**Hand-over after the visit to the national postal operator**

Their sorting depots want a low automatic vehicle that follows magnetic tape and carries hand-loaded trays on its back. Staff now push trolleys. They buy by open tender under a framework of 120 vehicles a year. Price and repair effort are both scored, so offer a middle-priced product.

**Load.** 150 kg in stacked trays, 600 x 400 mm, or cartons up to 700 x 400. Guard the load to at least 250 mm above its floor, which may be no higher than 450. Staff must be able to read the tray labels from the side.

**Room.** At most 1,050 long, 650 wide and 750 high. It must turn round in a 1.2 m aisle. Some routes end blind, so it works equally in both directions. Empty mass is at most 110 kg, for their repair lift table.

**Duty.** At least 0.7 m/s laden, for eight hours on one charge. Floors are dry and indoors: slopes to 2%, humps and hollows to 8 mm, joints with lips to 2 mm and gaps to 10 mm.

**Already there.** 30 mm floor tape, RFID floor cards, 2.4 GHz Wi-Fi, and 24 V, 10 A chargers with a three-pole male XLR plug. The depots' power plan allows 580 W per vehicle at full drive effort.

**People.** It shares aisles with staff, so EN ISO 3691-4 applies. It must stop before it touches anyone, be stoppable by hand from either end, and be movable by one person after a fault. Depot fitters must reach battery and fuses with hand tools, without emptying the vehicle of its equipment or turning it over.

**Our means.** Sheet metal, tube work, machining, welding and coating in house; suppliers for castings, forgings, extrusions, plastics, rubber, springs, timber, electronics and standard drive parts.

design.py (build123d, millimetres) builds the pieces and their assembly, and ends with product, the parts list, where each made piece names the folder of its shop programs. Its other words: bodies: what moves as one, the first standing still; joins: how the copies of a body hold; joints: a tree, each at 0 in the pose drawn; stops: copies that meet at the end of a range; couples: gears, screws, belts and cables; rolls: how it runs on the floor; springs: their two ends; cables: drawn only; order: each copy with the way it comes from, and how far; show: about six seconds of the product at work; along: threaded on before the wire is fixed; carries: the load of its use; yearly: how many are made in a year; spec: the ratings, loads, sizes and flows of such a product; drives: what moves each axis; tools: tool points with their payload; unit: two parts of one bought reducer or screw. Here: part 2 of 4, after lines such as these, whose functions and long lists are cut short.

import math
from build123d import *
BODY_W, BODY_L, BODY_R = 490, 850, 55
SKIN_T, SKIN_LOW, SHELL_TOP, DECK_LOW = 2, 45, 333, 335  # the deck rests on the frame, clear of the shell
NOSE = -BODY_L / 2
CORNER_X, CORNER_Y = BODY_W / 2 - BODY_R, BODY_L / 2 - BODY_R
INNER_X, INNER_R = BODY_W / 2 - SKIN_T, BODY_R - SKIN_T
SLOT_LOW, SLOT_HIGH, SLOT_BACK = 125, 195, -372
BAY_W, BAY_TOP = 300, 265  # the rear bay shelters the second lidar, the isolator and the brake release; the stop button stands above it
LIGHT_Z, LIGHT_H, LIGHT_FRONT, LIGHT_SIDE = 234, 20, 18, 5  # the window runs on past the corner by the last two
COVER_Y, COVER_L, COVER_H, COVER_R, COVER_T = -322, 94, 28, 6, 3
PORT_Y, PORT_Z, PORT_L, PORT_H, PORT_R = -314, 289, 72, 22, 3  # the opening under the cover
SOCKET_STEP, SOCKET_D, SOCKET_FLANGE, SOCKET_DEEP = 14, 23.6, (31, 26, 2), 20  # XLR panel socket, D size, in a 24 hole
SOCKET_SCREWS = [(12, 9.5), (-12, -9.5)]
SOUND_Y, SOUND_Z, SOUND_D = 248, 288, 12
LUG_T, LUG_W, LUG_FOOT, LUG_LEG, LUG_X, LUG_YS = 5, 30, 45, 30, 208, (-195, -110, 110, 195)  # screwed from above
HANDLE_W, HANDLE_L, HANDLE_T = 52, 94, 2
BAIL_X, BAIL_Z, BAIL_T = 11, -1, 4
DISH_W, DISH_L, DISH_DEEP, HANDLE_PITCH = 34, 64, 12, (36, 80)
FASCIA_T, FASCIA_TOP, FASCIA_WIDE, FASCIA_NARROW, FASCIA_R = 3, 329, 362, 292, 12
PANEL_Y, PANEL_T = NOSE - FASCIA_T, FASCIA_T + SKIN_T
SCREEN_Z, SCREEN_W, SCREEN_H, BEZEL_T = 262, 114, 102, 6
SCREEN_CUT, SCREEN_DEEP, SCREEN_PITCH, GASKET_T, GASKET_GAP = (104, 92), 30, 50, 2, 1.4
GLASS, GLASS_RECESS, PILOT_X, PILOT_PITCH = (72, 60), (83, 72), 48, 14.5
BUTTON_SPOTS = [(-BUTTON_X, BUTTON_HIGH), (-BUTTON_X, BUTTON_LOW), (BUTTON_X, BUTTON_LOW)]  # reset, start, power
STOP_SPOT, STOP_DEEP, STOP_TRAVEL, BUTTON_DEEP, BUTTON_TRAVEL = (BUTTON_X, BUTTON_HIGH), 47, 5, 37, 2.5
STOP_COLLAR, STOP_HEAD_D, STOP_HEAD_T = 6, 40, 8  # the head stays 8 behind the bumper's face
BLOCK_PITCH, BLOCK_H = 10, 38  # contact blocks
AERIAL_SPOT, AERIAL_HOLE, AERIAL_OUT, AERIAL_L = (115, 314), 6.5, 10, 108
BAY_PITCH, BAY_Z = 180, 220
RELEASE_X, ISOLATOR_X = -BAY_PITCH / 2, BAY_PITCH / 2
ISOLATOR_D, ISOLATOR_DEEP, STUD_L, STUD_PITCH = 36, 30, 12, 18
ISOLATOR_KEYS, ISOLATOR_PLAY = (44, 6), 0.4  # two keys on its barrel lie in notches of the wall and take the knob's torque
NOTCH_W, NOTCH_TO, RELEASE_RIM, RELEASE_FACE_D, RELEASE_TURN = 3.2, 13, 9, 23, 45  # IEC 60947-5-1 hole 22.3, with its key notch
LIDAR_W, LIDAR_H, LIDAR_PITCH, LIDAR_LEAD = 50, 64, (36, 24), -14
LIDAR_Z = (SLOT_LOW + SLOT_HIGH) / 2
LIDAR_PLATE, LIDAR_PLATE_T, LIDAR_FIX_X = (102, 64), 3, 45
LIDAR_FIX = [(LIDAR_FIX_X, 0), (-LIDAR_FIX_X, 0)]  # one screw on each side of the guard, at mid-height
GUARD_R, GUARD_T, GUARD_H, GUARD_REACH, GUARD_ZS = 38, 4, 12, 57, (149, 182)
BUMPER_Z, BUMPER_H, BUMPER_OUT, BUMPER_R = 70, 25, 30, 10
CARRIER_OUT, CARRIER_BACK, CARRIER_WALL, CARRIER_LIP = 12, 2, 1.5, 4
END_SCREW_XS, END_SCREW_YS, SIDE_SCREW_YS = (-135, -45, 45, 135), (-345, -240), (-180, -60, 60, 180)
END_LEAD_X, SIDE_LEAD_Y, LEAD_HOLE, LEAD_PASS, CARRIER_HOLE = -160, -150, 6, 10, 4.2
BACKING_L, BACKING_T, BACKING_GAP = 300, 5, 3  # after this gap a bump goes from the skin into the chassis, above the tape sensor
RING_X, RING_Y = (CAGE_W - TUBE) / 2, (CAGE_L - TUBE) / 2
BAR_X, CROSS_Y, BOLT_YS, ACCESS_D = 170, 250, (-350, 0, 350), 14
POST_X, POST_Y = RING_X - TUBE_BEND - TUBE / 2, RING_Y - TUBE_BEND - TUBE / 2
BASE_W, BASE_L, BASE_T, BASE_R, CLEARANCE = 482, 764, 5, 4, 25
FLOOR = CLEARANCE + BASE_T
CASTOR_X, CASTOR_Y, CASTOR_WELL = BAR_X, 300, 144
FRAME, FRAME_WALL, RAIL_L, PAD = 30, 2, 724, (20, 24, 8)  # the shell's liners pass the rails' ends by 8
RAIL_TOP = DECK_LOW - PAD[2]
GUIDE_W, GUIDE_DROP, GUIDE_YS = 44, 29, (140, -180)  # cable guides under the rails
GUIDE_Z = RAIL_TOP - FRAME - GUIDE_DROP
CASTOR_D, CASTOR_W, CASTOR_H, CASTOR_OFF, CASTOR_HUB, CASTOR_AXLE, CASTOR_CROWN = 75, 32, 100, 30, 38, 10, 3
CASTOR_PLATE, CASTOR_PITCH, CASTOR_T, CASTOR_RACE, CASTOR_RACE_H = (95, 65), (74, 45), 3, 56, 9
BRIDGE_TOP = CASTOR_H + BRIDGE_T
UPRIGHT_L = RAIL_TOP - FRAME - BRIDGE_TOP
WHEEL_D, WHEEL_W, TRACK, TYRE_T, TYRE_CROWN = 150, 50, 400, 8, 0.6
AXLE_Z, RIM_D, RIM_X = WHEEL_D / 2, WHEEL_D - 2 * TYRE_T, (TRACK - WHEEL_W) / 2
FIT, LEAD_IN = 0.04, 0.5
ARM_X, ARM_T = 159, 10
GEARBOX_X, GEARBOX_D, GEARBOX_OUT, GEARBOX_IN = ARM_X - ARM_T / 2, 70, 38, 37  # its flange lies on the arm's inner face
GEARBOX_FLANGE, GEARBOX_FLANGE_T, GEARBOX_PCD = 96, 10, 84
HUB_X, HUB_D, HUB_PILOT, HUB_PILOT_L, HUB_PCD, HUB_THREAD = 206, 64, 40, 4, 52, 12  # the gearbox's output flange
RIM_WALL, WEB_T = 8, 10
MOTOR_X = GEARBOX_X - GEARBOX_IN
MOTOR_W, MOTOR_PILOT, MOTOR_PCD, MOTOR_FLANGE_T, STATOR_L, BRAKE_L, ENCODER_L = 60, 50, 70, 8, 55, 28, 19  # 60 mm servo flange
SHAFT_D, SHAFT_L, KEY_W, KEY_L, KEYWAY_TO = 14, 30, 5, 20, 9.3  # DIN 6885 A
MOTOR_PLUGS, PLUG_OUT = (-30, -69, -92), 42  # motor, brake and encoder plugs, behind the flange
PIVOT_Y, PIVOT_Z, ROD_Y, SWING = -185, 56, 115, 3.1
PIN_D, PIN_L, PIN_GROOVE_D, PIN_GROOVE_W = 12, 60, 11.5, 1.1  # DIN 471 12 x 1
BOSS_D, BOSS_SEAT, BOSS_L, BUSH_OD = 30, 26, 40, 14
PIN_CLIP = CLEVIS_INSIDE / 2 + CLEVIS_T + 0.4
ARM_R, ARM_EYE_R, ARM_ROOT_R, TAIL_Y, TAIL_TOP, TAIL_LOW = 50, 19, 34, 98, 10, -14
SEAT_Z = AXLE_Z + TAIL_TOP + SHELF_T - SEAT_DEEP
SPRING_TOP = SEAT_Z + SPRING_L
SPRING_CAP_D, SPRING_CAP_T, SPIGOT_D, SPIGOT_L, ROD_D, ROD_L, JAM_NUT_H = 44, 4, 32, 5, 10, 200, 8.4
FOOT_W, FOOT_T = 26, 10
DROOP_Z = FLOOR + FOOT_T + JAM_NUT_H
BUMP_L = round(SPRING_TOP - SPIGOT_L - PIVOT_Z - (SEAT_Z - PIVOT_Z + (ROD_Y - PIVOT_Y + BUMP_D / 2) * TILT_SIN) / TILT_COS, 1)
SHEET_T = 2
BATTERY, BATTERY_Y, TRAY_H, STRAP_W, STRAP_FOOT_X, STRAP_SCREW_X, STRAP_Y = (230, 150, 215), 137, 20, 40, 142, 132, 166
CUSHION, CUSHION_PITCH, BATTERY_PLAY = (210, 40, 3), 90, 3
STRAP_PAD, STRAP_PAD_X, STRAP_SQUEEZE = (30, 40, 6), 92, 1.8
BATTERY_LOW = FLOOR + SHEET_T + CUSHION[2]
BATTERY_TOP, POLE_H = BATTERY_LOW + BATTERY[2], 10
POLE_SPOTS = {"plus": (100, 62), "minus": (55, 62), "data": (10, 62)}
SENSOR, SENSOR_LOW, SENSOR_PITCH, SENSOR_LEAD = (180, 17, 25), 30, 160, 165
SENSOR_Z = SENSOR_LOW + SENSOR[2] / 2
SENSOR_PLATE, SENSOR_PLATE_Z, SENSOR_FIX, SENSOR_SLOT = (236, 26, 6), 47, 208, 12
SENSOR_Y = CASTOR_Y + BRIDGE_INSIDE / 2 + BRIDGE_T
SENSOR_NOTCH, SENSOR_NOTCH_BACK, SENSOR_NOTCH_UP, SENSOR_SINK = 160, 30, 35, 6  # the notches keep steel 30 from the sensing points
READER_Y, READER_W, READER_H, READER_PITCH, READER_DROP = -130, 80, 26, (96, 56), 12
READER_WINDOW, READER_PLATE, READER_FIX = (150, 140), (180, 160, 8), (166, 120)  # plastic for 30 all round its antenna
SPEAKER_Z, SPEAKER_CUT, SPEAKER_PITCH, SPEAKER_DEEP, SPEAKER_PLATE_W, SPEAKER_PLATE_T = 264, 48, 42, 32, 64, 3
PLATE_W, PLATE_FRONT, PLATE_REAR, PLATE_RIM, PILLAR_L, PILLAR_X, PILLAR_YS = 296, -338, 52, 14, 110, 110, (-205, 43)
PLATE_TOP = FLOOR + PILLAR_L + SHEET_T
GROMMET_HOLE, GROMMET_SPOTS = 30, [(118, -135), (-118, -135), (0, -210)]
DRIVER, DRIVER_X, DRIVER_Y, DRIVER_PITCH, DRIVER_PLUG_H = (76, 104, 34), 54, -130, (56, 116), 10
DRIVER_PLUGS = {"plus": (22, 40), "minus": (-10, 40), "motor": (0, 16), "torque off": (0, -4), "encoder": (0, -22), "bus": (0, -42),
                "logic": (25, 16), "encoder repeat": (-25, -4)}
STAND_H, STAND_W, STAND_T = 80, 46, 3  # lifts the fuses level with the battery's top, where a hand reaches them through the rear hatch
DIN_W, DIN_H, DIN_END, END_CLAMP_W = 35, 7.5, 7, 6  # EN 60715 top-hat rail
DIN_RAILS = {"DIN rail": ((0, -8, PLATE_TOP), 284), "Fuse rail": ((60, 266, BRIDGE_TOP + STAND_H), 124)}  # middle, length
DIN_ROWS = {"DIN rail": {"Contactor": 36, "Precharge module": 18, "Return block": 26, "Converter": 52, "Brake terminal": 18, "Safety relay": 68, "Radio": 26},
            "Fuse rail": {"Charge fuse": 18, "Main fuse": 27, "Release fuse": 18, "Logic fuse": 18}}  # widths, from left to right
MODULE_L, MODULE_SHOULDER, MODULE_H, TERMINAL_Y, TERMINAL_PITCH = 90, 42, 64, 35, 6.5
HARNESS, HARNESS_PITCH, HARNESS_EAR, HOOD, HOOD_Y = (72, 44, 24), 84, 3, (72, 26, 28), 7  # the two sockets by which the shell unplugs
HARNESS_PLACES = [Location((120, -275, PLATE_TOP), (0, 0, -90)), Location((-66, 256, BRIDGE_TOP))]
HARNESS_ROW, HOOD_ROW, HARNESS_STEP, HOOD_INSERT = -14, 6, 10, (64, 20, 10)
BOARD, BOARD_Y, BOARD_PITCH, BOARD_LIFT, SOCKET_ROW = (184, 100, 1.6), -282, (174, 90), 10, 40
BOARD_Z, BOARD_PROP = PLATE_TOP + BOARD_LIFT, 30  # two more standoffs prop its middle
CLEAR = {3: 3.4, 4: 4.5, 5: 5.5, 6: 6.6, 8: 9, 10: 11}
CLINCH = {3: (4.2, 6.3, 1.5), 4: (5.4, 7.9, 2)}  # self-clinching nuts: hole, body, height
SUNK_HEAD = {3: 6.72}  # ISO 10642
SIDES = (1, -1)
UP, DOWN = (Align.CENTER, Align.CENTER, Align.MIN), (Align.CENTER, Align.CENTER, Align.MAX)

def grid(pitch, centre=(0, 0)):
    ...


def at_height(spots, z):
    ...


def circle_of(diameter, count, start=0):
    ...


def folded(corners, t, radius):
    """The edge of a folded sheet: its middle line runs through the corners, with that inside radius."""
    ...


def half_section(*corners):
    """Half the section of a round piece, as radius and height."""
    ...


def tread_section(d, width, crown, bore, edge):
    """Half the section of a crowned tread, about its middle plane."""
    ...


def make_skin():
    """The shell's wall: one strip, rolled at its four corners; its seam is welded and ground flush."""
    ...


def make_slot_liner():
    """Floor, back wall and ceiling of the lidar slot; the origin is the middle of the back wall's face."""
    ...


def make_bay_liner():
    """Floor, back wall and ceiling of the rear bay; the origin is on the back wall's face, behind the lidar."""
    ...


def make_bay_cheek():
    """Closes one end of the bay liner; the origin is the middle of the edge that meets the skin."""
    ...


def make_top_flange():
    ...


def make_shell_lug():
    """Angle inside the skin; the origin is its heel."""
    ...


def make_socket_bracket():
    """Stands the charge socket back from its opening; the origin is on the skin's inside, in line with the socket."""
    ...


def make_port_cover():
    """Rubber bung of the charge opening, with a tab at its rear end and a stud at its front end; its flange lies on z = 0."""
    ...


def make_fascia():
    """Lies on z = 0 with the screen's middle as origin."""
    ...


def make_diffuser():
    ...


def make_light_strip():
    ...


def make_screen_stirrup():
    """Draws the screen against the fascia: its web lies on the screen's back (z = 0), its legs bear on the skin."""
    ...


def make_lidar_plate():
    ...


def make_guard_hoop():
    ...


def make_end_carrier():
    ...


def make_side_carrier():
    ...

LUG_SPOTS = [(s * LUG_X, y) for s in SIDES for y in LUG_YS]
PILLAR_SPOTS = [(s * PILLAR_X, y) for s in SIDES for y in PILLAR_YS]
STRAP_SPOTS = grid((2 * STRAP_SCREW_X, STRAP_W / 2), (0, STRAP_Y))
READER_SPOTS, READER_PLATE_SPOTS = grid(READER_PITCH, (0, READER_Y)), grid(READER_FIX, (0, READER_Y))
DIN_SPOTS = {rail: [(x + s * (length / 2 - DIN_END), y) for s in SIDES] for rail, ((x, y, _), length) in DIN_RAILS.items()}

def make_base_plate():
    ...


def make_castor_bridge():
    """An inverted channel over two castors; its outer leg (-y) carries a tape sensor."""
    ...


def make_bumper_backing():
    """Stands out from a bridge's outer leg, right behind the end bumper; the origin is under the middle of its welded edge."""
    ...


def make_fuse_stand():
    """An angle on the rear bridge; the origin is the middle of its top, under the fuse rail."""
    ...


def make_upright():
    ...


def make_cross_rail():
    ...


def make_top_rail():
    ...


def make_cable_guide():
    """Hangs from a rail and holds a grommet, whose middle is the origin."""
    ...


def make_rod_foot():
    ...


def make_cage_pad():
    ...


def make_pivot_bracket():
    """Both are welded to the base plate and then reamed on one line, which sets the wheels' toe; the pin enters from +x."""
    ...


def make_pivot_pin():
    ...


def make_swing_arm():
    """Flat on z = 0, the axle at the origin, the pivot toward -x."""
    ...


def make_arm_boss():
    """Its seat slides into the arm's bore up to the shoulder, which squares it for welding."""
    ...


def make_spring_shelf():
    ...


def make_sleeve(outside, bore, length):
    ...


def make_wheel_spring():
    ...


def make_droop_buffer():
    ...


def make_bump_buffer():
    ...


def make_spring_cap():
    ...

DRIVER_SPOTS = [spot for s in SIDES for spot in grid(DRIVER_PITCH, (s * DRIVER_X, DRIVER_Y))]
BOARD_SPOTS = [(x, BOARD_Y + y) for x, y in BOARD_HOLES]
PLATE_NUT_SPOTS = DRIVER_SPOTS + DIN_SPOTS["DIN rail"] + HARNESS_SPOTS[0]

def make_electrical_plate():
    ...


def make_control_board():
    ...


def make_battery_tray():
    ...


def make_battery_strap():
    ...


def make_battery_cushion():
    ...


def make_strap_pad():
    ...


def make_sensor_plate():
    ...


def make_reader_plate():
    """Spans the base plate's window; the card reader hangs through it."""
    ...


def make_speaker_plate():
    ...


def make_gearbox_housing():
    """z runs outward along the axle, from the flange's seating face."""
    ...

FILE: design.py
def make_gearbox_output():
    """Planet carrier, main bearings and the wheel's flange."""
    face, pilot, neck = HUB_X - GEARBOX_X, (HUB_PILOT - FIT) / 2, GEARBOX_OUT + 0.5
    with BuildPart() as carrier:
        revolve(half_section((0, 4.1), (23.5, 4.1), (23.5, 10.1), (27.95, 10.1), (27.95, 33.9), (24.9, 33.9), (24.9, neck), (HUB_D / 2, neck), (HUB_D / 2, face),
                             (pilot, face), (pilot, face + HUB_PILOT_L - LEAD_IN), (pilot - LEAD_IN, face + HUB_PILOT_L), (0, face + HUB_PILOT_L)), Axis.Z)
        with Locations(*at_height(circle_of(HUB_PCD, 8), face)):
            Hole(5 / 2, HUB_THREAD)
    return carrier.part


def make_gearbox_input():
    """First stage and the keyed hub for the motor's shaft."""
    floor = SHAFT_L + 1 - GEARBOX_IN
    with BuildPart() as hub:
        revolve(half_section((0, 4), (23.5, 4), (23.5, -13.9), (14.9, -13.9), (14.9, 6 - GEARBOX_IN), (SHAFT_D / 2, 6 - GEARBOX_IN), (SHAFT_D / 2, floor), (0, floor)), Axis.Z)
        with Locations((0, 0, -GEARBOX_IN)):
            Box(KEYWAY_TO, KEY_W, SHAFT_L + 1, align=(Align.MIN, Align.CENTER, Align.MIN), mode=Mode.SUBTRACT)
    return hub.part


def make_wheel_rim():
    """z = 0 is the face that lies on the gearbox's flange."""
    with BuildPart() as rim:
        with Locations((0, 0, RIM_X - HUB_X)):
            Cylinder(RIM_D / 2, WHEEL_W, align=UP)
            Hole(RIM_D / 2 - RIM_WALL)
        Cylinder(RIM_D / 2, WEB_T, align=UP)
        with Locations(Rot(180, 0, 0)):
            CounterSinkHole(HUB_PILOT / 2, HUB_PILOT / 2 + LEAD_IN, counter_sink_angle=90)
        with Locations(*circle_of(HUB_PCD, 8)):
            Hole(CLEAR[5] / 2)
        with Locations(*circle_of(HUB_PCD, 2, 22.5)):
            Hole(6 / 2)  # for jacking screws
    return rim.part


def make_tyre():
    with BuildPart() as tyre:
        revolve(tread_section(WHEEL_D, WHEEL_W, TYRE_CROWN, RIM_D, 3), Axis.Z)
    return tyre.part


def make_motor_stage(top, length, plug, room):
    """One length of the motor's case, scooped out at the corners, with its plug."""
    with BuildPart() as stage:
        with BuildSketch(Plane.XY.offset(top)):
            Rectangle(MOTOR_W, MOTOR_W)
            with Locations(*grid((MOTOR_W, MOTOR_W))):
                Circle(12.5, mode=Mode.SUBTRACT)
        extrude(amount=-length)
        with Locations((MOTOR_W / 2, 0, plug)):
            Box(PLUG_OUT - MOTOR_W / 2, 18, 14, align=(Align.MIN, Align.CENTER, Align.CENTER))
        with Locations((0, 0, top - 4)):
            Cylinder(room / 2, length - 8, align=DOWN, mode=Mode.SUBTRACT)
        with Locations((0, 0, top)):
            Cylinder(SHAFT_D / 2 + 0.05, min(length, STATOR_L + BRAKE_L + top + 6), align=DOWN, mode=Mode.SUBTRACT)
    return stage.part


def make_motor_stator():
    with BuildPart() as motor:
        with BuildSketch() as flange:
            Rectangle(MOTOR_W, MOTOR_W)
            chamfer(flange.vertices(), 4)
            with Locations(*circle_of(MOTOR_PCD, 4, 45)):
                Circle(CLEAR[4] / 2, mode=Mode.SUBTRACT)
        extrude(amount=-MOTOR_FLANGE_T)
        Cylinder((MOTOR_PILOT - FIT) / 2, 3, align=UP)
        Hole(SHAFT_D / 2 + 0.05)
        add(make_motor_stage(-MOTOR_FLANGE_T, STATOR_L - MOTOR_FLANGE_T, MOTOR_PLUGS[0], 31))
    return motor.part


def make_motor_brake():
    return make_motor_stage(-STATOR_L, BRAKE_L, MOTOR_PLUGS[1], 45)


def make_motor_encoder():
    return make_motor_stage(-STATOR_L - BRAKE_L, ENCODER_L, MOTOR_PLUGS[2], 41)


def make_motor_rotor():
    """Shaft with its key, magnets, brake disc and code disc."""
    with BuildPart() as rotor:
        with Locations((0, 0, SHAFT_L)):
            Cylinder(SHAFT_D / 2, SHAFT_L + STATOR_L + BRAKE_L + 10, align=DOWN)
        with BuildSketch(Plane.YZ):
            with Locations((0, 18)):
                SlotOverall(KEY_L, KEY_W, rotation=90)
        extrude(amount=SHAFT_D / 2 + 2)
        for top, length, d in ((-MOTOR_FLANGE_T - 4.1, STATOR_L - MOTOR_FLANGE_T - 8.2, 30), (-STATOR_L - 5, 5, 44), (-STATOR_L - BRAKE_L - 8, 2, 36)):
            with Locations((0, 0, top)):
                Cylinder(d / 2, length, align=DOWN)
    return rotor.part


def make_circlip(groove, t, lug, back, eye, lug_w, gap):
    inner, across = groove / 2, (gap + lug_w) / 2
    with BuildPart() as ring:
        with BuildSketch():
            with Locations((0, 0.2 * back)):
                Circle(inner + 0.8 * back)
            with Locations((-across, -0.6 * inner), (across, -0.6 * inner)):
                Rectangle(lug_w, inner + lug, align=(Align.CENTER, Align.MAX))
            Circle(inner + lug, mode=Mode.INTERSECT)
            Circle(inner, mode=Mode.SUBTRACT)
            Rectangle(gap, inner + 2 * lug, align=(Align.CENTER, Align.MAX), mode=Mode.SUBTRACT)
            with Locations(*[(s * across, -math.sqrt((inner + lug - eye) ** 2 - across ** 2)) for s in SIDES]):
                Circle(eye / 2, mode=Mode.SUBTRACT)
        extrude(amount=t)
    return ring.part


def make_pivot_bush():
    with BuildPart() as bush:
        revolve(half_section((PIN_D / 2, -11), (BUSH_OD / 2 - 0.4, -11), (BUSH_OD / 2, -10.2), (BUSH_OD / 2, 0), (10, 0), (10, 1), (PIN_D / 2, 1)), Axis.Z)
    return bush.part


def make_castor_plate():
    floor = 2 * CASTOR_T + CASTOR_RACE_H
    with BuildPart() as plate:
        with BuildSketch():
            RectangleRounded(*CASTOR_PLATE, 6)
            with Locations(*grid(CASTOR_PITCH)):
                Circle(8.5 / 2, mode=Mode.SUBTRACT)
        extrude(amount=-CASTOR_T)
        revolve(half_section((0, -CASTOR_T), (21, -CASTOR_T), (CASTOR_RACE / 2 - 2, -CASTOR_T - 4.4), (5, -CASTOR_T - 4.4), (5, -floor - 0.2), (7.4, -floor - 0.2),
                             (4.8, -floor - 2.6), (0, -floor - 2.6)), Axis.Z)  # upper race and king pin
    return plate.part


def make_castor_fork():
    top, axle = -CASTOR_T - CASTOR_RACE_H, CASTOR_D / 2 - CASTOR_H
    with BuildPart() as fork:
        with BuildSketch(Plane.YZ):
            with Locations((0, top - CASTOR_H)):
                RectangleRounded(CASTOR_HUB + 2 * CASTOR_T, 2 * CASTOR_H, 2.5 * CASTOR_T)
                RectangleRounded(CASTOR_HUB, 2 * CASTOR_H - 2 * CASTOR_T, 1.5 * CASTOR_T, mode=Mode.SUBTRACT)
        extrude(amount=CASTOR_D, both=True)
        with BuildSketch(Plane.XZ) as side:
            Polygon((-CASTOR_RACE / 2, top), (-CASTOR_OFF - 13, axle - 10), (-CASTOR_OFF + 4, axle - 10), (CASTOR_RACE / 2, top - CASTOR_RACE_H),
                    (CASTOR_RACE / 2, top), align=None)
            fillet(side.vertices().group_by(Axis.Y)[0], 7)
        extrude(amount=CASTOR_D, both=True, mode=Mode.INTERSECT)
        with Locations((0, 0, top)):
            Cone(CASTOR_RACE / 2, CASTOR_RACE / 2 - 2, CASTOR_RACE_H / 2, align=UP)  # lower race
            Cylinder(5.1, 3 * CASTOR_RACE_H, mode=Mode.SUBTRACT)
        with Locations(Location((-CASTOR_OFF, 0, axle), (90, 0, 0))):
            Cylinder(CASTOR_AXLE / 2, CASTOR_HUB + 2 * CASTOR_T + 12)
        for s in SIDES:  # the axle's head and nut
            with BuildSketch(Plane((-CASTOR_OFF, s * (CASTOR_HUB / 2 + CASTOR_T), axle), (1, 0, 0), (0, s, 0))):
                RegularPolygon(8, 6, major_radius=False)
            extrude(amount=5.2)
    return fork.part


def make_castor_wheel():
    """The crown lets it swivel on a point."""
    with BuildPart() as wheel:
        revolve(tread_section(CASTOR_D, CASTOR_W, CASTOR_CROWN, CASTOR_AXLE + 1, 3), Axis.Z)
        with Locations(*[(0, 0, s * CASTOR_W / 2) for s in SIDES]):
            Cylinder(0.38 * CASTOR_D, 1.5, mode=Mode.SUBTRACT)
            Cylinder(0.33 * CASTOR_D, 15, mode=Mode.SUBTRACT)
        Cylinder(13, CASTOR_HUB - 0.4)
        Hole(CASTOR_AXLE / 2 + 0.1)
    return wheel.part


# ---------------------------------------------------------------- bought: panel devices; z = 0 is the panel's front

def make_screen_case():
    with BuildPart() as case:
        with BuildSketch(Plane.XY.offset(GASKET_GAP)):
            RectangleRounded(SCREEN_W, SCREEN_H, 3)
        extrude(amount=BEZEL_T - GASKET_GAP)
        chamfer(case.edges().group_by(Axis.Z)[-1], 2)
        with BuildSketch(Plane.XY.offset(GASKET_GAP)):
            RectangleRounded(SCREEN_CUT[0] - 1, SCREEN_CUT[1] - 1, 2)
        extrude(amount=-SCREEN_DEEP - GASKET_GAP)
        with BuildSketch(Plane.XY.offset(BEZEL_T)):
            RectangleRounded(*GLASS_RECESS, 3)
        extrude(amount=-1.5, mode=Mode.SUBTRACT)
        with Locations((0, 0, BEZEL_T)):
            Box(*GLASS, 3, align=DOWN, mode=Mode.SUBTRACT)
            with Locations(*[(PILOT_X, k * PILOT_PITCH) for k in (1, 0, -1)]):
                Hole(1.75, 2)
        with Locations(*[Location((0, s * SCREEN_PITCH / 2, -SCREEN_DEEP), (180, 0, 0)) for s in SIDES]):
            Hole(4 / 2, 8)
    return case.part


def make_screen_gasket():
    """Foam behind the bezel; its squeeze keeps the stirrup tight."""
    with BuildPart() as gasket:
        with BuildSketch():
            RectangleRounded(SCREEN_W - 1, SCREEN_H - 1, 2.5)
            RectangleRounded(*SCREEN_CUT, 2, mode=Mode.SUBTRACT)
        extrude(amount=GASKET_T)
    return gasket.part


def make_screen_glass():
    with BuildPart() as glass:
        Box(*GLASS, 1.5, align=UP)
    return glass.part


def make_screen_pilot():
    with BuildPart() as lens:
        Cylinder(1.75, 2.3, align=UP)
    return lens.part


def make_button_body():
    with BuildPart() as body:
        revolve(half_section((0, -30), (8.5, -30), (8.5, -16), (9.5, -16), (9.5, 0), (11, 0), (11, 1.2), (10.2, 2), (8.6, 2), (8.6, 0),
                             (6.1, 0), (6.1, -3.1), (0, -3.1)), Axis.Z)
        with Locations((0, 0, -30)):
            with Locations((0, 0), *circle_of(9.5, 4)):
                Box(0.5, 2.8, BUTTON_DEEP - 30, align=DOWN)  # solder tabs
    return body.part


def make_button_ring():
    return make_sleeve(17.2, 12.2, 2)


def make_button_face():
    with BuildPart() as face:
        with Locations((0, 0, -0.5)):
            Cylinder(6, 2.8, align=UP)
        fillet(face.edges().sort_by(Axis.Z)[-1], 0.25)
    return face.part


def make_panel_nut(thread, flats, height):
    with BuildPart() as nut:
        with BuildSketch():
            RegularPolygon(flats / 2, 6, major_radius=False)
            Circle(thread / 2, mode=Mode.SUBTRACT)
        extrude(amount=-height)
    return nut.part


def make_stop_body():
    with BuildPart() as body:
        Cylinder(29.5 / 2, STOP_COLLAR, align=UP)
        fillet(body.edges().group_by(Axis.Z)[-1], 1.2)
        Cylinder(22 / 2, 13, align=DOWN)
        with Locations((0, 0, STOP_COLLAR)):
            Hole(9.1, STOP_TRAVEL + 3)
    return body.part


def make_stop_head():
    under = STOP_COLLAR + STOP_TRAVEL
    with BuildPart() as head:
        with Locations((0, 0, under)):
            Cylinder(STOP_HEAD_D / 2, STOP_HEAD_T, align=UP)
        fillet(head.edges().group_by(Axis.Z)[-1], 4)
        fillet(head.edges().group_by(Axis.Z)[0], 1.5)
        with Locations((0, 0, under)):
            Cylinder(9, STOP_TRAVEL + 3, align=DOWN)
        with Locations((0, 0, under + STOP_HEAD_T)):
            Hole(13, 0.8)
    return head.part


def make_ring_nut():
    with BuildPart() as nut:
        Cylinder(29 / 2, 6, align=DOWN)
        with PolarLocations(29 / 2, 12):
            Hole(1.4)
        Hole(22 / 2)
    return nut.part


def make_contact_blocks(count):
    row = [BLOCK_PITCH * (k - (count - 1) / 2) for k in range(count)]
    with BuildPart() as contacts:
        with BuildSketch(Plane.XY.offset(-13)):
            RectangleRounded(29.5, 29.5, 2)
        extrude(amount=-6)
        with Locations(*[(x, 0, -19) for x in row]):
            Box(BLOCK_PITCH - 0.3, BLOCK_H, STOP_DEEP - 19, align=DOWN)
        with Locations(*[(x, s * 14, -STOP_DEEP) for x in row for s in SIDES]):
            Cylinder(3.2, 4, mode=Mode.SUBTRACT)  # terminal screws
    return contacts.part


def make_release_body():
    with BuildPart() as body:
        Cylinder(30 / 2, RELEASE_RIM, align=UP)
        chamfer(body.edges().group_by(Axis.Z)[-1], 1.5)
        Cylinder(22 / 2, 13, align=DOWN)
        Box(NOTCH_W - 0.2, NOTCH_TO - 0.3, 0.8 * SKIN_T, align=(Align.CENTER, Align.MIN, Align.MAX))  # key against turning
        with Locations((0, 0, RELEASE_RIM)):
            Hole(RELEASE_FACE_D / 2 + 0.15, RELEASE_RIM - 2)
    return body.part


def make_release_handle():
    with BuildPart() as handle:
        with Locations((0, 0, 2)):
            Cylinder(RELEASE_FACE_D / 2, RELEASE_RIM - 1.5, align=UP)
        with BuildSketch(Plane.XY.offset(RELEASE_RIM + 0.3)):
            RectangleRounded(8, 27, 3.5)
        extrude(amount=16, taper=3)
        fillet(handle.edges().group_by(Axis.Z)[-1], 0.8)
    return handle.part


def make_isolator_body():
    with BuildPart() as body:
        Cylinder(25, 7, align=UP)
        chamfer(body.edges().group_by(Axis.Z)[-1], 2)
        Cylinder(ISOLATOR_D / 2, ISOLATOR_DEEP, align=DOWN)
        Box(*ISOLATOR_KEYS, 0.9 * SKIN_T, align=DOWN)
        with Locations((0, 0, 7)):
            Hole(6.1, 20)
        with Locations((0, 0, -4.9)):
            Cylinder(12.1, 8.2, align=DOWN, mode=Mode.SUBTRACT)
        with Locations(*[(s * STUD_PITCH / 2, 0, -ISOLATOR_DEEP) for s in SIDES]):
            Cylinder(3, STUD_L, align=DOWN)
    return body.part


def make_isolator_knob():
    with BuildPart() as knob:
        with BuildSketch(Plane.XY.offset(7.1)):
            SlotOverall(42, 10, rotation=90)
        extrude(amount=12)
        fillet(knob.edges().group_by(Axis.Z)[-1], 2)
        with Locations((0, 0, 7.1)):
            Cylinder(17, 4, align=UP)
            Cylinder(6, 20, align=DOWN)
        with Locations((0, 0, -5)):
            Cylinder(12, 8, align=DOWN)  # contact drum
    return knob.part


def make_aerial():
    """Stud, knuckle and the whip, which is folded down."""
    with BuildPart() as aerial:  # the knuckle is a friction hinge that is set once; one piece
        Cylinder(6.35 / 2, 12, align=DOWN)
        Cylinder(5, AERIAL_OUT, align=UP)
        with Locations((0, 0, AERIAL_OUT)):
            Sphere(6.5)
        with Locations(Location((0, 0, AERIAL_OUT), (90, 0, 0))):
            Cone(5.8, 4.2, AERIAL_L, align=UP)
        fillet(aerial.edges().sort_by(Axis.Y)[0], 3)
    return aerial.part


def make_charge_socket():
    """XLR, IEC 61076-2-103: female, so nothing live can be touched, and without a latch, so a pulled lead comes free. z = 0 lies on the bracket's back."""
    with BuildPart() as socket:
        with BuildSketch():
            RectangleRounded(*SOCKET_FLANGE[:2], 3.5)
            with Locations(*SOCKET_SCREWS):
                Circle(CLEAR[3] / 2, mode=Mode.SUBTRACT)
        extrude(amount=-SOCKET_FLANGE[2])
        revolve(half_section((0, -SOCKET_DEEP), (SOCKET_D / 2, -SOCKET_DEEP), (SOCKET_D / 2, 4), (9.7, 4), (9.7, -12), (7.8, -12), (7.8, 3), (0, 3)), Axis.Z)
        with Locations((4, 0, 3), (-4, 0, 3), (0, -4, 3)):
            Hole(1.3, 14)
    return socket.part


def lidar_plan():
    with BuildSketch() as plan:
        Rectangle(LIDAR_W, LIDAR_W, align=(Align.CENTER, Align.MAX))
        fillet(plan.vertices().group_by(Axis.Y)[0], 18)
    return plan.sketch


def make_lidar():
    """Its back lies on y = 0; the scan window is the round upper half."""
    with BuildPart() as lidar:
        extrude(lidar_plan(), -LIDAR_H / 2)
        with BuildSketch():
            with Locations((0, -LIDAR_W / 2)):
                Circle(LIDAR_W / 2 - 1)
            Rectangle(LIDAR_W, 12, align=(Align.CENTER, Align.MAX))
        extrude(amount=LIDAR_H / 2)
        with Locations(*[Location((x, 0, z), (-90, 0, 0)) for x, z in grid(LIDAR_PITCH)]):
            Hole(3 / 2, 7)
    return lidar.part


def make_handle_dish():
    with BuildPart() as dish:
        with BuildSketch():
            RectangleRounded(HANDLE_W, HANDLE_L, 3)
        extrude(amount=HANDLE_T)
        with BuildSketch():
            RectangleRounded(DISH_W, DISH_L, 4)
        extrude(amount=-DISH_DEEP)
        with BuildSketch(Plane.XY.offset(HANDLE_T)):
            RectangleRounded(DISH_W - 2, DISH_L - 2, 3)
        extrude(amount=1 - DISH_DEEP - HANDLE_T, mode=Mode.SUBTRACT)
        with Locations((-BAIL_X, 0, BAIL_Z - BAIL_T / 2)):
            Box(BAIL_T, 8, DISH_DEEP + BAIL_Z - BAIL_T / 2, align=DOWN)  # the pull's rest
        with Locations(Location((BAIL_X, 0, BAIL_Z), (90, 0, 0))):
            Cylinder(1.6, DISH_L + 0.2, mode=Mode.SUBTRACT)
        with Locations(*[(x, y, HANDLE_T) for x, y in grid(HANDLE_PITCH)]):
            CounterSinkHole(CLEAR[3] / 2, SUNK_HEAD[3] / 2, counter_sink_angle=90)
    return dish.part


def make_handle_bail():
    """The pull, folded flat in its dish."""
    x, y = BAIL_X, DISH_L / 2 - 7
    with BuildPart() as bail:
        extrude(folded([(x, -y), (-x, -y), (-x, y), (x, y)], BAIL_T, 2), BAIL_T / 2, both=True)
        with Locations(Location((x, 0, 0), (90, 0, 0))):
            Cylinder(1.5, DISH_L)
    return bail.part


# ---------------------------------------------------------------- bought: electrics

def make_battery():
    with BuildPart() as battery:
        Box(*BATTERY, align=UP)
        chamfer(battery.edges(), 3)
        with Locations(*[(x, y, BATTERY[2]) for x, y in POLE_SPOTS.values()]):
            Cylinder(8, POLE_H, align=UP)  # shrouded
        with Locations(*[(s * BATTERY[0] / 2, -36, BATTERY[2] - 30) for s in SIDES]):
            Box(24, 60, 22, mode=Mode.SUBTRACT)  # finger grips
    return battery.part


def make_tape_sensor():
    with BuildPart() as sensor:
        Box(SENSOR[0], SENSOR[2], SENSOR[1], align=UP)
        chamfer(sensor.edges().filter_by(Axis.X), 1.5)
        with Locations(*[(s * SENSOR_PITCH / 2, 0, SENSOR[1]) for s in SIDES]):
            CounterBoreHole(CLEAR[4] / 2, 4, SENSOR_SINK)
    return sensor.part


def make_card_reader():
    """z = 0 is the underside of its lugs."""
    with BuildPart() as reader:
        with BuildSketch():
            RectangleRounded(READER_PITCH[0] + 12, READER_W, 5)
            with Locations(*grid(READER_PITCH)):
                Circle(CLEAR[4] / 2, mode=Mode.SUBTRACT)
        extrude(amount=3)
        with BuildSketch(Plane.XY.offset(-READER_DROP)):
            RectangleRounded(READER_W, READER_W, 5)
        extrude(amount=READER_H)
    return reader.part


def make_speaker():
    with BuildPart() as speaker:
        with BuildSketch():
            RectangleRounded(52, 52, 5)
            with Locations(*grid((SPEAKER_PITCH, SPEAKER_PITCH))):
                Circle(CLEAR[3] / 2, mode=Mode.SUBTRACT)
        extrude(amount=1)
        revolve(half_section((0, -SPEAKER_DEEP), (20, -SPEAKER_DEEP), (20, -18), (23.4, 0), (0, 0)), Axis.Z)
        revolve(half_section((0, -11), (8, -14), (21, 1), (0, 1)), Axis.Z, mode=Mode.SUBTRACT)
    return speaker.part


def make_motor_driver():
    with BuildPart() as driver:
        with BuildSketch():
            RectangleRounded(DRIVER[0], DRIVER_PITCH[1] + 10, 3)
            with Locations(*grid(DRIVER_PITCH)):
                Circle(CLEAR[4] / 2, mode=Mode.SUBTRACT)
        extrude(amount=3)
        Box(*DRIVER, align=UP)
        with Locations(*[(s * DRIVER[0] / 2, 0, z) for s in SIDES for z in (8, 14, 20, 26)]):
            Box(12, DRIVER[1], 3, mode=Mode.SUBTRACT)  # cooling fins
        with Locations(*[(x, y, DRIVER[2]) for x, y in DRIVER_PLUGS.values()]):
            Box(22, 11, DRIVER_PLUG_H, align=UP)
    return driver.part


def make_din_rail(length):
    with BuildPart() as rail:
        edge = folded([(-DIN_W / 2, DIN_H - 0.5), (-13, DIN_H - 0.5), (-13, 0.5), (13, 0.5), (13, DIN_H - 0.5), (DIN_W / 2, DIN_H - 0.5)], 1, 0.8)
        extrude(Plane.YZ * edge, length / 2, both=True)
        with Locations(*[(s * (length / 2 - DIN_END), 0) for s in SIDES]):
            Hole(CLEAR[4] / 2)
    return rail.part


def make_module(width, length=MODULE_L, shoulder=MODULE_SHOULDER, height=MODULE_H):
    """A modular device; z = 0 lies on the rail, and its clip reaches under the rail's lips."""
    with BuildPart() as module:
        with BuildSketch(Plane.YZ):
            with Locations((0, -4)):
                Rectangle(length, shoulder + 4, align=(Align.CENTER, Align.MIN))
                Rectangle(length / 2, height + 4, align=(Align.CENTER, Align.MIN))
                Rectangle(DIN_W - 3, 4, align=(Align.CENTER, Align.MIN), mode=Mode.SUBTRACT)
            Rectangle(DIN_W, 1, align=(Align.CENTER, Align.MAX), mode=Mode.SUBTRACT)
        extrude(amount=width / 2, both=True)
    return module.part


def make_harness_socket():
    """The socket lies beside a row of terminals; its two latches are left undrawn."""
    with BuildPart() as base:
        with BuildSketch():
            RectangleRounded(HARNESS_PITCH + 12, HARNESS[1], 4)
            with Locations(*[(s * HARNESS_PITCH / 2, 0) for s in SIDES]):
                Circle(CLEAR[4] / 2, mode=Mode.SUBTRACT)
        extrude(amount=HARNESS_EAR)
        Box(*HARNESS, align=UP)
        with BuildSketch(Plane.XY.offset(HARNESS[2])) as mouth:
            with Locations((0, HOOD_Y)):
                Rectangle(HOOD_INSERT[0] + 0.2, HOOD_INSERT[1] + 0.2)
            chamfer(mouth.vertices().group_by(Axis.Y)[-1], 4)  # it goes in one way round
        extrude(amount=-HOOD_INSERT[2], mode=Mode.SUBTRACT)
    return base.part


def make_harness_plug():
    with BuildPart() as plug:
        Box(*HOOD, align=UP)
        fillet(plug.edges().filter_by(Axis.Z), 3)
        with BuildSketch() as insert:
            Rectangle(*HOOD_INSERT[:2])
            chamfer(insert.vertices().group_by(Axis.Y)[-1], 4)
        extrude(amount=-HOOD_INSERT[2])
        chamfer(plug.edges().group_by(Axis.Z)[0], LEAD_IN)
    return plug.part


def make_grommet(hole, bore, flange, lip):
    """For 2 mm sheet, whose near face is z = 0."""
    with BuildPart() as grommet:
        revolve(half_section((bore / 2, lip), (flange / 2, lip), (flange / 2, 0), (hole / 2, 0), (hole / 2, -SHEET_T), (flange / 2, -SHEET_T),
                             (flange / 2, -SHEET_T - lip), (bore / 2, -SHEET_T - lip)), Axis.Z)
    return grommet.part


# ---------------------------------------------------------------- bought: fasteners

def make_screw(kind, d, length):
    """ISO 4762 cap, ISO 7380 button or ISO 10642 countersunk screw."""
    r, tip = d / 2, min(0.12 * d, 0.6)
    if kind == "ISO4762":
        wide, top, key = {3: 5.5, 4: 7, 5: 8.5, 6: 10, 8: 13}[d] / 2, d, {3: 2.5, 4: 3, 5: 4, 6: 5, 8: 6}[d]
        head = [(r, 0), (wide, 0), (wide, 0.9 * d), (0.9 * wide, d)]
    elif kind == "ISO7380":
        wide, top, key = 0.95 * d, 0.55 * d, {3: 2, 4: 2.5, 5: 3}[d]
        head = [(r, 0), (wide, 0), (wide, 0.15 * top), (0.9 * wide, 0.4 * top), (0.42 * wide, top)]
    else:
        wide, top, key = SUNK_HEAD[d] / 2, 0, {3: 2}[d]
        head = [(r, r - wide), (wide, 0)]
    with BuildPart() as screw:
        revolve(half_section((0, -length), (r - tip, -length), (r, tip - length), *head, (0, top)), Axis.Z)
        with BuildSketch(Plane.XY.offset(top)):
            RegularPolygon(key / 2, 6, major_radius=False)
        extrude(amount=-(0.55 if kind == "ISO4762" else 0.35) * d, mode=Mode.SUBTRACT)
    return screw.part


def make_nut(d, flats, height, insert=0):
    with BuildPart() as nut:
        with BuildSketch():
            RegularPolygon(flats / 2, 6, major_radius=False)
        extrude(amount=height)
        if insert:
            with Locations((0, 0, height)):
                Cone(0.47 * flats, 0.4 * flats, insert, align=UP)
        Hole(d / 2)
    return nut.part


def make_clinch_nut(d):
    shank, body, height = CLINCH[d]
    with BuildPart() as nut:
        Cylinder(body / 2, height, align=UP)
        Cylinder(shank / 2, 0.9, align=DOWN)
        Hole(d / 2)
    return nut.part


def make_spring_rod():
    with BuildPart() as rod:
        Cylinder(ROD_D / 2, ROD_L, align=DOWN)
        chamfer(rod.edges().sort_by(Axis.Z)[0], 0.6)
    return rod.part


def make_standoff(d, flats, length, stud):
    with BuildPart() as standoff:
        with BuildSketch():
            RegularPolygon(flats / 2, 6, major_radius=False, rotation=30)
        extrude(amount=length)
        Cylinder(d / 2, stud, align=DOWN)
        with Locations((0, 0, length)):
            Hole(d / 2, 2 * d)
    return standoff.part


# ---------------------------------------------------------------- places

def facing(origin, z, x=None):
    return Plane(origin, x or ((0, 1, 0) if z[0] else (1, 0, 0)), z).location


def on_panel(x, z, depth=0):
    return facing((x, PANEL_Y + depth, z), (0, -1, 0))

def on_bay(x):
    return Rot(0, 0, 180) * facing((x, SLOT_BACK, BAY_Z), (0, -1, 0))


def on_axle(side, x, spot=(0, 0), inward=False):
    """On a wheel's axis, x from the middle, with z outward and the piece's x toward the nose."""
    return facing((side * x, 0, AXLE_Z), (side, 0, 0), (0, -1, 0)) * Location((*spot, 0), (180 * inward, 0, 0))


def on_pivot(side, end, offset):
    return facing((side * ARM_X + end * offset, PIVOT_Y, PIVOT_Z), (end, 0, 0))


def on_rod(side, z):
    return Location((side * ARM_X, ROD_Y, z))


ENDS = [Location(), Rot(0, 0, 180)]  # it runs both ways: the rear repeats the nose's lights, bumper, lidar and stop button
LAMP_CORNERS = [end * Location((s * CORNER_X, -CORNER_Y, LIGHT_Z), (0, 90 - 90 * s, 0)) for end in ENDS for s in SIDES]
CASTOR_SPOTS = grid((2 * CASTOR_X, 2 * CASTOR_Y))
CASTOR_BOLTS = [bolt for spot in CASTOR_SPOTS for bolt in grid(CASTOR_PITCH, spot)]
CAGE_BOLTS = [(s * BAR_X, y) for s in SIDES for y in BOLT_YS]
POST_SPOTS = grid((2 * POST_X, 2 * RING_Y)) + grid((2 * RING_X, 2 * POST_Y))
STOP_PLACES = [(on_panel(*STOP_SPOT), PANEL_T), (ENDS[1] * on_panel(*STOP_SPOT, FASCIA_T), SKIN_T)]
CUSHION_SPOTS = [(0, BATTERY_Y + s * CUSHION_PITCH / 2, FLOOR + SHEET_T) for s in SIDES]
GUIDE_SPOTS = [(s * BAR_X, y) for s in SIDES for y in GUIDE_YS]
GUIDE_FACES = [facing((x, y + SHEET_T / 2, GUIDE_Z), (0, -1, 0)) for x, y in GUIDE_SPOTS]
ISOLATOR_FACE, RELEASE_FACE = on_bay(ISOLATOR_X), on_bay(RELEASE_X)
SENSOR_FACE = facing((0, -SENSOR_Y, 0), (0, -1, 0))
SPEAKER_FACE = facing((BAR_X + FRAME / 2, SOUND_Y, SPEAKER_Z), (1, 0, 0))
LIDAR_FACES = [end * facing((0, SLOT_BACK, LIDAR_Z), (0, -1, 0)) for end in ENDS]
READER_Z = FLOOR + READER_PLATE[2]
SOCKET_FACE = facing((INNER_X - SOCKET_STEP - SKIN_T, PORT_Y, PORT_Z), (1, 0, 0))
CARRIER_FACE = BODY_W / 2 + CARRIER_BACK
END_SCREWS = [end * facing((x, NOSE - CARRIER_BACK, BUMPER_Z), (0, -1, 0)) for end in ENDS for x in END_SCREW_XS]
EDGE_LEADS = [end * place for end in ENDS for place in (facing((END_LEAD_X, NOSE - CARRIER_BACK, BUMPER_Z), (0, -1, 0)),
                                                        facing((CARRIER_FACE, SIDE_LEAD_Y, BUMPER_Z), (1, 0, 0)))]
FLANK_SCREWS = [facing((s * CARRIER_FACE, y, BUMPER_Z), (s, 0, 0)) for s in SIDES
                for y in END_SCREW_YS + SIDE_SCREW_YS + tuple(-y for y in END_SCREW_YS)]
# Every screw that has no lock nut is set with medium threadlocker, which is left undrawn
SCREWS = {"Castor screw": ("ISO4762", 8, 20), "Cage screw": ("ISO4762", 8, 16), "Gearbox screw": ("ISO4762", 6, 18), "Wheel screw": ("ISO4762", 5, 20),
          "Motor screw": ("ISO4762", 4, 16), "Shell screw": ("ISO4762", 5, 10), "Strap screw": ("ISO4762", 5, 10),
          "Plate screw": ("ISO7380", 5, 10), "Sensor plate screw": ("ISO4762", 4, 12), "Sensor screw": ("ISO4762", 4, 16),
          "Reader plate screw": ("ISO4762", 4, 12), "Reader screw": ("ISO7380", 4, 10), "Driver screw": ("ISO7380", 4, 8), "Rail screw": ("ISO7380", 4, 6),
          "Harness screw": ("ISO7380", 4, 8), "Socket screw": ("ISO7380", 3, 5),
          "Board screw": ("ISO7380", 3, 6), "Speaker screw": ("ISO7380", 3, 5),
          "Stirrup screw": ("ISO7380", 4, 8), "Lidar screw": ("ISO7380", 3, 8), "Guard screw": ("ISO7380", 4, 8),
          "Carrier screw": ("ISO7380", 3, 6), "Ledge screw": ("ISO7380", 4, 6), "Handle screw": ("ISO10642", 3, 8)}


def placed(piece, places):
    return [(place if isinstance(place, Location) else Location(place)) * piece for place in places]


def screwed(name, places):
    return placed(make_screw(*SCREWS[name]), places)


def behind(places, depth):
    """On the far face of what lies under a screw's head, looking away from it."""
    return [(place if isinstance(place, Location) else Location(place)) * Location((0, 0, -depth), (180, 0, 0)) for place in places]


def on_rail(rail, along):
    """So far to the right of where the rail's row of devices begins."""
    (x, y, z), _ = DIN_RAILS[rail]
    return Location((x + sum(DIN_ROWS[rail].values()) / 2 - along, y, z + DIN_H))


MODULES = {name: (on_rail(rail, sum(list(row.values())[:k]) + width / 2), width) for rail, row in DIN_ROWS.items() for k, (name, width) in enumerate(row.items())}
END_CLAMPS = [on_rail(rail, along) for rail, row in DIN_ROWS.items() for along in (-END_CLAMP_W / 2, sum(row.values()) + END_CLAMP_W / 2)]


def mounted(name):
    place, width = MODULES[name]
    return place * make_module(width)


def both_axles(x, spots=((0, 0),), inward=False):
    return [on_axle(s, x, spot, inward) for s in SIDES for spot in spots]


if __name__ == "__main__":
    trailing = [Location((x, y, CASTOR_H), (0, 0, -90)) for x, y in CASTOR_SPOTS]
    sensor_fixings = [end * SENSOR_FACE * Pos(s * SENSOR_FIX / 2, SENSOR_PLATE_Z, SENSOR_PLATE[2]) for end in ENDS for s in SIDES]
    pilot, ring, grommet = make_screen_pilot(), make_button_ring(), make_grommet(GROMMET_HOLE, 24, 37, 2.2)
    assembly = Compound(children=[
        Location((0, 0, CLEARANCE)) * make_base_plate(),  # Base plate-1
        *placed(make_castor_bridge(), [end * Pos(0, -CASTOR_Y, FLOOR) for end in ENDS]),  # Castor bridge
        *placed(make_bumper_backing(), [end * Pos(0, -SENSOR_Y, BUMPER_Z - BACKING_T / 2) for end in ENDS]),  # Bumper backing
        Location(DIN_RAILS["Fuse rail"][0]) * make_fuse_stand(),  # Fuse stand-1
        *placed(make_upright(), at_height(CASTOR_SPOTS, BRIDGE_TOP + UPRIGHT_L / 2)),  # Upright
        *placed(make_top_rail(), [(s * BAR_X, 0, RAIL_TOP - FRAME / 2) for s in SIDES]),  # Top rail
        *placed(make_cross_rail(), [(0, s * CASTOR_Y, RAIL_TOP - FRAME / 2) for s in SIDES]),  # Cross rail
        *placed(make_cage_pad(), at_height(CAGE_BOLTS, RAIL_TOP)),  # Cage pad
        *placed(make_cable_guide(), GUIDE_FACES),  # Cable guide
        *placed(make_rod_foot(), [on_rod(s, FLOOR) for s in SIDES]),  # Rod foot
        *placed(make_castor_plate(), at_height(CASTOR_SPOTS, CASTOR_H)),  # Castor plate
        *placed(make_castor_fork(), trailing),  # Castor fork
        *placed(make_castor_wheel(), [place * Location((-CASTOR_OFF, 0, CASTOR_D / 2 - CASTOR_H), (90, 0, 0)) for place in trailing]),  # Castor wheel
        *screwed("Castor screw", at_height(CASTOR_BOLTS, BRIDGE_TOP)),  # Castor screw
        *placed(make_nut(8, 13, 6.8, 2.4), [Location((x, y, CASTOR_H - CASTOR_T), (180, 0, 0)) for x, y in CASTOR_BOLTS]),  # Castor nut
        *placed(make_pivot_bracket(), [Location((s * ARM_X, PIVOT_Y, FLOOR), (0, 0, 90 - 90 * s)) for s in SIDES]),  # Pivot bracket
        *placed(make_pivot_pin(), [on_pivot(s, s, 0) for s in SIDES]),  # Pivot pin
        *placed(make_circlip(PIN_GROOVE_D, 1, 3.3, 1.8, 1.7, 3.4, 3.3), [on_pivot(s, e, PIN_CLIP + 0.05) for s in SIDES for e in SIDES]),  # Pin circlip
        *placed(make_swing_arm(), [facing((s * ARM_X - ARM_T / 2, 0, AXLE_Z), (1, 0, 0)) for s in SIDES]),  # Swing arm
        *placed(make_arm_boss(), [on_pivot(s, s, 0) for s in SIDES]),  # Arm boss
        *placed(make_pivot_bush(), [on_pivot(s, e, BOSS_L / 2) for s in SIDES for e in SIDES]),  # Pivot bush
        *placed(make_spring_shelf(), [on_rod(s, AXLE_Z + TAIL_TOP) for s in SIDES]),  # Spring shelf
        *placed(make_spring_rod(), [on_rod(s, FLOOR + ROD_L) for s in SIDES]),  # Spring rod
        *placed(make_nut(ROD_D, 16, JAM_NUT_H), [on_rod(s, FLOOR + FOOT_T) for s in SIDES]),  # Jam nut
        *placed(make_droop_buffer(), [on_rod(s, DROOP_Z) for s in SIDES]),  # Droop buffer
        *placed(make_bump_buffer(), [on_rod(s, SPRING_TOP - SPIGOT_L - BUMP_L) for s in SIDES]),  # Bump buffer
        *placed(make_wheel_spring(), [on_rod(s, SEAT_Z) for s in SIDES]),  # Wheel spring
        *placed(make_spring_cap(), [on_rod(s, SPRING_TOP) for s in SIDES]),  # Spring cap
        *placed(make_nut(ROD_D, 16, JAM_NUT_H, 3), [on_rod(s, SPRING_TOP + SPRING_CAP_T) for s in SIDES]),  # Preload nut
        *placed(make_gearbox_housing(), both_axles(GEARBOX_X)),  # Gearbox housing
        *placed(make_gearbox_output(), both_axles(GEARBOX_X)),  # Gearbox output
        *placed(make_gearbox_input(), both_axles(GEARBOX_X)),  # Gearbox input
        *screwed("Gearbox screw", both_axles(GEARBOX_X + ARM_T, circle_of(GEARBOX_PCD, 4))),  # Gearbox screw
        *placed(make_motor_stator(), both_axles(MOTOR_X)),  # Motor stator
        *placed(make_motor_rotor(), both_axles(MOTOR_X)),  # Motor rotor
        *placed(make_motor_brake(), both_axles(MOTOR_X)),  # Motor brake
        *placed(make_motor_encoder(), both_axles(MOTOR_X)),  # Motor encoder
        *screwed("Motor screw", both_axles(MOTOR_X - MOTOR_FLANGE_T, circle_of(MOTOR_PCD, 4, 45), inward=True)),  # Motor screw
        *placed(make_wheel_rim(), both_axles(HUB_X)),  # Wheel rim
        *placed(make_tyre(), both_axles(TRACK / 2)),  # Tyre
        *screwed("Wheel screw", both_axles(HUB_X + WEB_T, circle_of(HUB_PCD, 8))),  # Wheel screw
        *placed(make_sensor_plate(), [end * SENSOR_FACE * Pos(0, SENSOR_PLATE_Z) for end in ENDS]),  # Sensor plate
        *placed(make_sleeve(9, 4.3, 0.8), sensor_fixings),  # Slot washer
        *screwed("Sensor plate screw", [place * Pos(0, 0, 0.8) for place in sensor_fixings]),  # Sensor plate screw
        *placed(make_tape_sensor(), [end * SENSOR_FACE * Pos(0, SENSOR_Z, SENSOR_PLATE[2]) for end in ENDS]),  # Tape sensor
        *screwed("Sensor screw", [end * SENSOR_FACE * Pos(s * SENSOR_PITCH / 2, SENSOR_Z, SENSOR_PLATE[2] + SENSOR[1] - SENSOR_SINK) for end in ENDS for s in SIDES]),  # Sensor screw
        Location((0, READER_Y, FLOOR)) * make_reader_plate(),  # Reader plate-1
        *screwed("Reader plate screw", at_height(READER_PLATE_SPOTS, READER_Z)),  # Reader plate screw
        Location((0, READER_Y, READER_Z)) * make_card_reader(),  # Card reader-1
        *screwed("Reader screw", at_height(READER_SPOTS, READER_Z + 3)),  # Reader screw
        SPEAKER_FACE * make_speaker_plate(),  # Speaker plate-1
        SPEAKER_FACE * Pos(0, 0, SPEAKER_PLATE_T) * make_speaker(),  # Speaker-1
        *screwed("Speaker screw", [SPEAKER_FACE * Pos(x, y, SPEAKER_PLATE_T + 1) for x, y in grid((SPEAKER_PITCH, SPEAKER_PITCH))]),  # Speaker screw
        Location((0, BATTERY_Y, FLOOR)) * make_battery_tray(),  # Battery tray-1
        *placed(make_battery_cushion(), CUSHION_SPOTS),  # Battery cushion
        Location((0, BATTERY_Y, BATTERY_LOW)) * make_battery(),  # Battery-1
        Location((0, STRAP_Y, FLOOR + SHEET_T)) * make_battery_strap(),  # Battery strap-1
        *placed(make_strap_pad(), [(s * STRAP_PAD_X, STRAP_Y, BATTERY_TOP) for s in SIDES]),  # Strap pad
        *screwed("Strap screw", at_height(STRAP_SPOTS, FLOOR + 2 * SHEET_T)),  # Strap screw
        *placed(make_standoff(5, 8, PILLAR_L, BASE_T), at_height(PILLAR_SPOTS, FLOOR)),  # Plate pillar
        Location((0, 0, PLATE_TOP - SHEET_T)) * make_electrical_plate(),  # Electrical plate-1
        *screwed("Plate screw", at_height(PILLAR_SPOTS, PLATE_TOP)),  # Plate screw
        *placed(grommet, at_height(GROMMET_SPOTS, PLATE_TOP) + [face * Pos(0, 0, SHEET_T) for face in GUIDE_FACES]),  # Grommet
        *placed(make_motor_driver(), [(s * DRIVER_X, DRIVER_Y, PLATE_TOP) for s in SIDES]),  # Motor driver
        *screwed("Driver screw", at_height(DRIVER_SPOTS, PLATE_TOP + 3)),  # Driver screw
        Location(DIN_RAILS["DIN rail"][0]) * make_din_rail(DIN_RAILS["DIN rail"][1]),  # DIN rail-1
        Location(DIN_RAILS["Fuse rail"][0]) * make_din_rail(DIN_RAILS["Fuse rail"][1]),  # Fuse rail-1
        *screwed("Rail screw", at_height(DIN_SPOTS["DIN rail"], PLATE_TOP + 1) + at_height(DIN_SPOTS["Fuse rail"], BRIDGE_TOP + STAND_H + 1)),  # Rail screw
        mounted("Contactor"),  # Contactor-1
        mounted("Precharge module"),  # Precharge module-1
        mounted("Return block"),  # Return block-1
        mounted("Converter"),  # Converter-1
        mounted("Brake terminal"),  # Brake terminal-1
        mounted("Safety relay"),  # Safety relay-1
        mounted("Radio"),  # Radio-1
        mounted("Charge fuse"),  # Charge fuse-1
        mounted("Logic fuse"),  # Logic fuse-1
        mounted("Main fuse"),  # Main fuse-1
        mounted("Release fuse"),  # Release fuse-1
        *placed(make_module(END_CLAMP_W, 48, 18, 28), END_CLAMPS),  # End clamp
        *placed(make_harness_socket(), HARNESS_PLACES),  # Harness socket
        *screwed("Harness screw", [place * Pos(s * HARNESS_PITCH / 2, 0, HARNESS_EAR) for place in HARNESS_PLACES for s in SIDES]),  # Harness screw
        *placed(make_harness_plug(), [place * Pos(0, HOOD_Y, HARNESS[2]) for place in HARNESS_PLACES]),  # Harness plug
        *placed(make_standoff(3, 5.5, BOARD_LIFT, 6), at_height(BOARD_SPOTS, PLATE_TOP)),  # Board standoff
        Location((0, BOARD_Y, BOARD_Z)) * make_control_board(),  # Control board-1
        *screwed("Board screw", at_height(BOARD_SPOTS, BOARD_Z + BOARD[2])),  # Board screw
        Location((0, 0, 0)) * make_skin(),  # Skin-1
        Location((0, SLOT_BACK, LIDAR_Z)) * make_slot_liner(),  # Slot liner-1
        ENDS[1] * Pos(0, SLOT_BACK, LIDAR_Z) * make_bay_liner(),  # Bay liner-1
        *placed(make_bay_cheek(), [facing((s * BAY_W / 2, -NOSE - SKIN_T, (SLOT_LOW + BAY_TOP) / 2), (s, 0, 0), (0, -1, 0)) for s in SIDES]),  # Bay cheek
        Location((0, 0, SHELL_TOP - SKIN_T)) * make_top_flange(),  # Top flange-1
        *placed(make_clinch_nut(3), behind(END_SCREWS + FLANK_SCREWS, CARRIER_BACK + SKIN_T) + behind(at_height(BOARD_SPOTS, PLATE_TOP), SHEET_T)),  # Small clinch nut
        *placed(make_clinch_nut(4), behind([face * Pos(spot) for face in LIDAR_FACES for spot in LIDAR_FIX] + at_height(PLATE_NUT_SPOTS, PLATE_TOP), SHEET_T)),  # Large clinch nut
        *placed(make_grommet(LEAD_HOLE, 3.5, 9, 1.5), [place * Pos(0, 0, -CARRIER_BACK) for place in EDGE_LEADS]),  # Lead grommet
        *placed(make_shell_lug(), [Location((s * INNER_X, y, FLOOR), (0, 0, 180 * (s > 0))) for s in SIDES for y in LUG_YS]),  # Shell lug
        *screwed("Shell screw", at_height(LUG_SPOTS, FLOOR + LUG_T)),  # Shell screw
        Location((INNER_X, PORT_Y, PORT_Z)) * make_socket_bracket(),  # Socket bracket-1
        SOCKET_FACE * make_charge_socket(),  # Charge socket-1
        *screwed("Socket screw", behind([SOCKET_FACE * Pos(spot) for spot in SOCKET_SCREWS], SOCKET_FLANGE[2])),  # Socket screw
        facing((BODY_W / 2, COVER_Y, PORT_Z), (1, 0, 0)) * make_port_cover(),  # Port cover-1
        *placed(make_diffuser(), LAMP_CORNERS),  # Diffuser
        *placed(make_light_strip(), LAMP_CORNERS),  # Light strip
        on_panel(0, SCREEN_Z, FASCIA_T) * make_fascia(),  # Fascia-1
        on_panel(0, SCREEN_Z) * make_screen_case(),  # Screen case-1
        on_panel(0, SCREEN_Z) * make_screen_gasket(),  # Screen gasket-1
        on_panel(0, SCREEN_Z, 3 - BEZEL_T) * make_screen_glass(),  # Screen glass-1
        on_panel(PILOT_X, SCREEN_Z + PILOT_PITCH, 2 - BEZEL_T) * pilot,  # Screen power pilot-1
        *placed(pilot, [on_panel(PILOT_X, SCREEN_Z - k * PILOT_PITCH, 2 - BEZEL_T) for k in (0, 1)]),  # Screen status pilot
        on_panel(0, SCREEN_Z, SCREEN_DEEP) * make_screen_stirrup(),  # Screen stirrup-1
        *screwed("Stirrup screw", [facing((0, PANEL_Y + SCREEN_DEEP + SHEET_T, SCREEN_Z + s * SCREEN_PITCH / 2), (0, 1, 0)) for s in SIDES]),  # Stirrup screw
        *placed(make_button_body(), [on_panel(*spot) for spot in BUTTON_SPOTS[:2]]),  # Button body
        *placed(make_button_face(), [on_panel(*spot) for spot in BUTTON_SPOTS[:2]]),  # Button face
        on_panel(*BUTTON_SPOTS[2]) * make_button_body(),  # Power button body-1
        on_panel(*BUTTON_SPOTS[2]) * make_button_face(),  # Power button face-1
        on_panel(*BUTTON_SPOTS[0]) * ring,  # Amber ring-1
        on_panel(*BUTTON_SPOTS[1]) * ring,  # Green ring-1
        on_panel(*BUTTON_SPOTS[2]) * ring,  # Blue ring-1
        *placed(make_panel_nut(19, 22, 3), [on_panel(*spot, PANEL_T) for spot in BUTTON_SPOTS[:2]]),  # Button nut
        on_panel(*BUTTON_SPOTS[2], PANEL_T) * make_panel_nut(19, 22, 3),  # Power button nut-1
        *placed(make_stop_body(), [place for place, _ in STOP_PLACES]),  # Stop body
        *placed(make_stop_head(), [place for place, _ in STOP_PLACES]),  # Stop head
        *placed(make_ring_nut(), [place * Pos(0, 0, -wall) for place, wall in STOP_PLACES]),  # Stop nut
        *placed(make_contact_blocks(3), [place for place, _ in STOP_PLACES]),  # Stop contacts
        RELEASE_FACE * make_release_body(),  # Release body-1
        RELEASE_FACE * make_release_handle(),  # Release handle-1
        RELEASE_FACE * Pos(0, 0, -SKIN_T) * make_ring_nut(),  # Release nut-1
        RELEASE_FACE * make_contact_blocks(2),  # Release contacts-1
        ISOLATOR_FACE * make_isolator_body(),  # Isolator body-1
        ISOLATOR_FACE * make_isolator_knob(),  # Isolator knob-1
        ISOLATOR_FACE * Pos(0, 0, -SKIN_T) * make_panel_nut(ISOLATOR_D, 42, 6),  # Isolator nut-1
        on_panel(*AERIAL_SPOT) * make_aerial(),  # Aerial-1
        on_panel(*AERIAL_SPOT, PANEL_T) * make_panel_nut(6.35, 8, 2),  # Aerial nut-1
        *placed(make_lidar_plate(), LIDAR_FACES),  # Lidar plate
        *placed(make_guard_hoop(), [end * Pos(0, SLOT_BACK - LIDAR_PLATE_T, z) for end in ENDS for z in GUARD_ZS]),  # Guard hoop
        *placed(make_lidar(), [end * Pos(0, SLOT_BACK - LIDAR_PLATE_T, LIDAR_Z) for end in ENDS]),  # Lidar
        *screwed("Lidar screw", [face * Location((x, y, 0), (180, 0, 0)) for face in LIDAR_FACES for x, y in grid(LIDAR_PITCH)]),  # Lidar screw
        *screwed("Guard screw", [face * Pos(x, y, LIDAR_PLATE_T) for face in LIDAR_FACES for x, y in LIDAR_FIX]),  # Guard screw
        *placed(make_end_carrier(), [end * Pos(0, 0, BUMPER_Z) for end in ENDS]),  # End carrier
        *placed(make_side_carrier(), [end * Pos(BODY_W / 2, 0, BUMPER_Z) for end in ENDS]),  # Side carrier
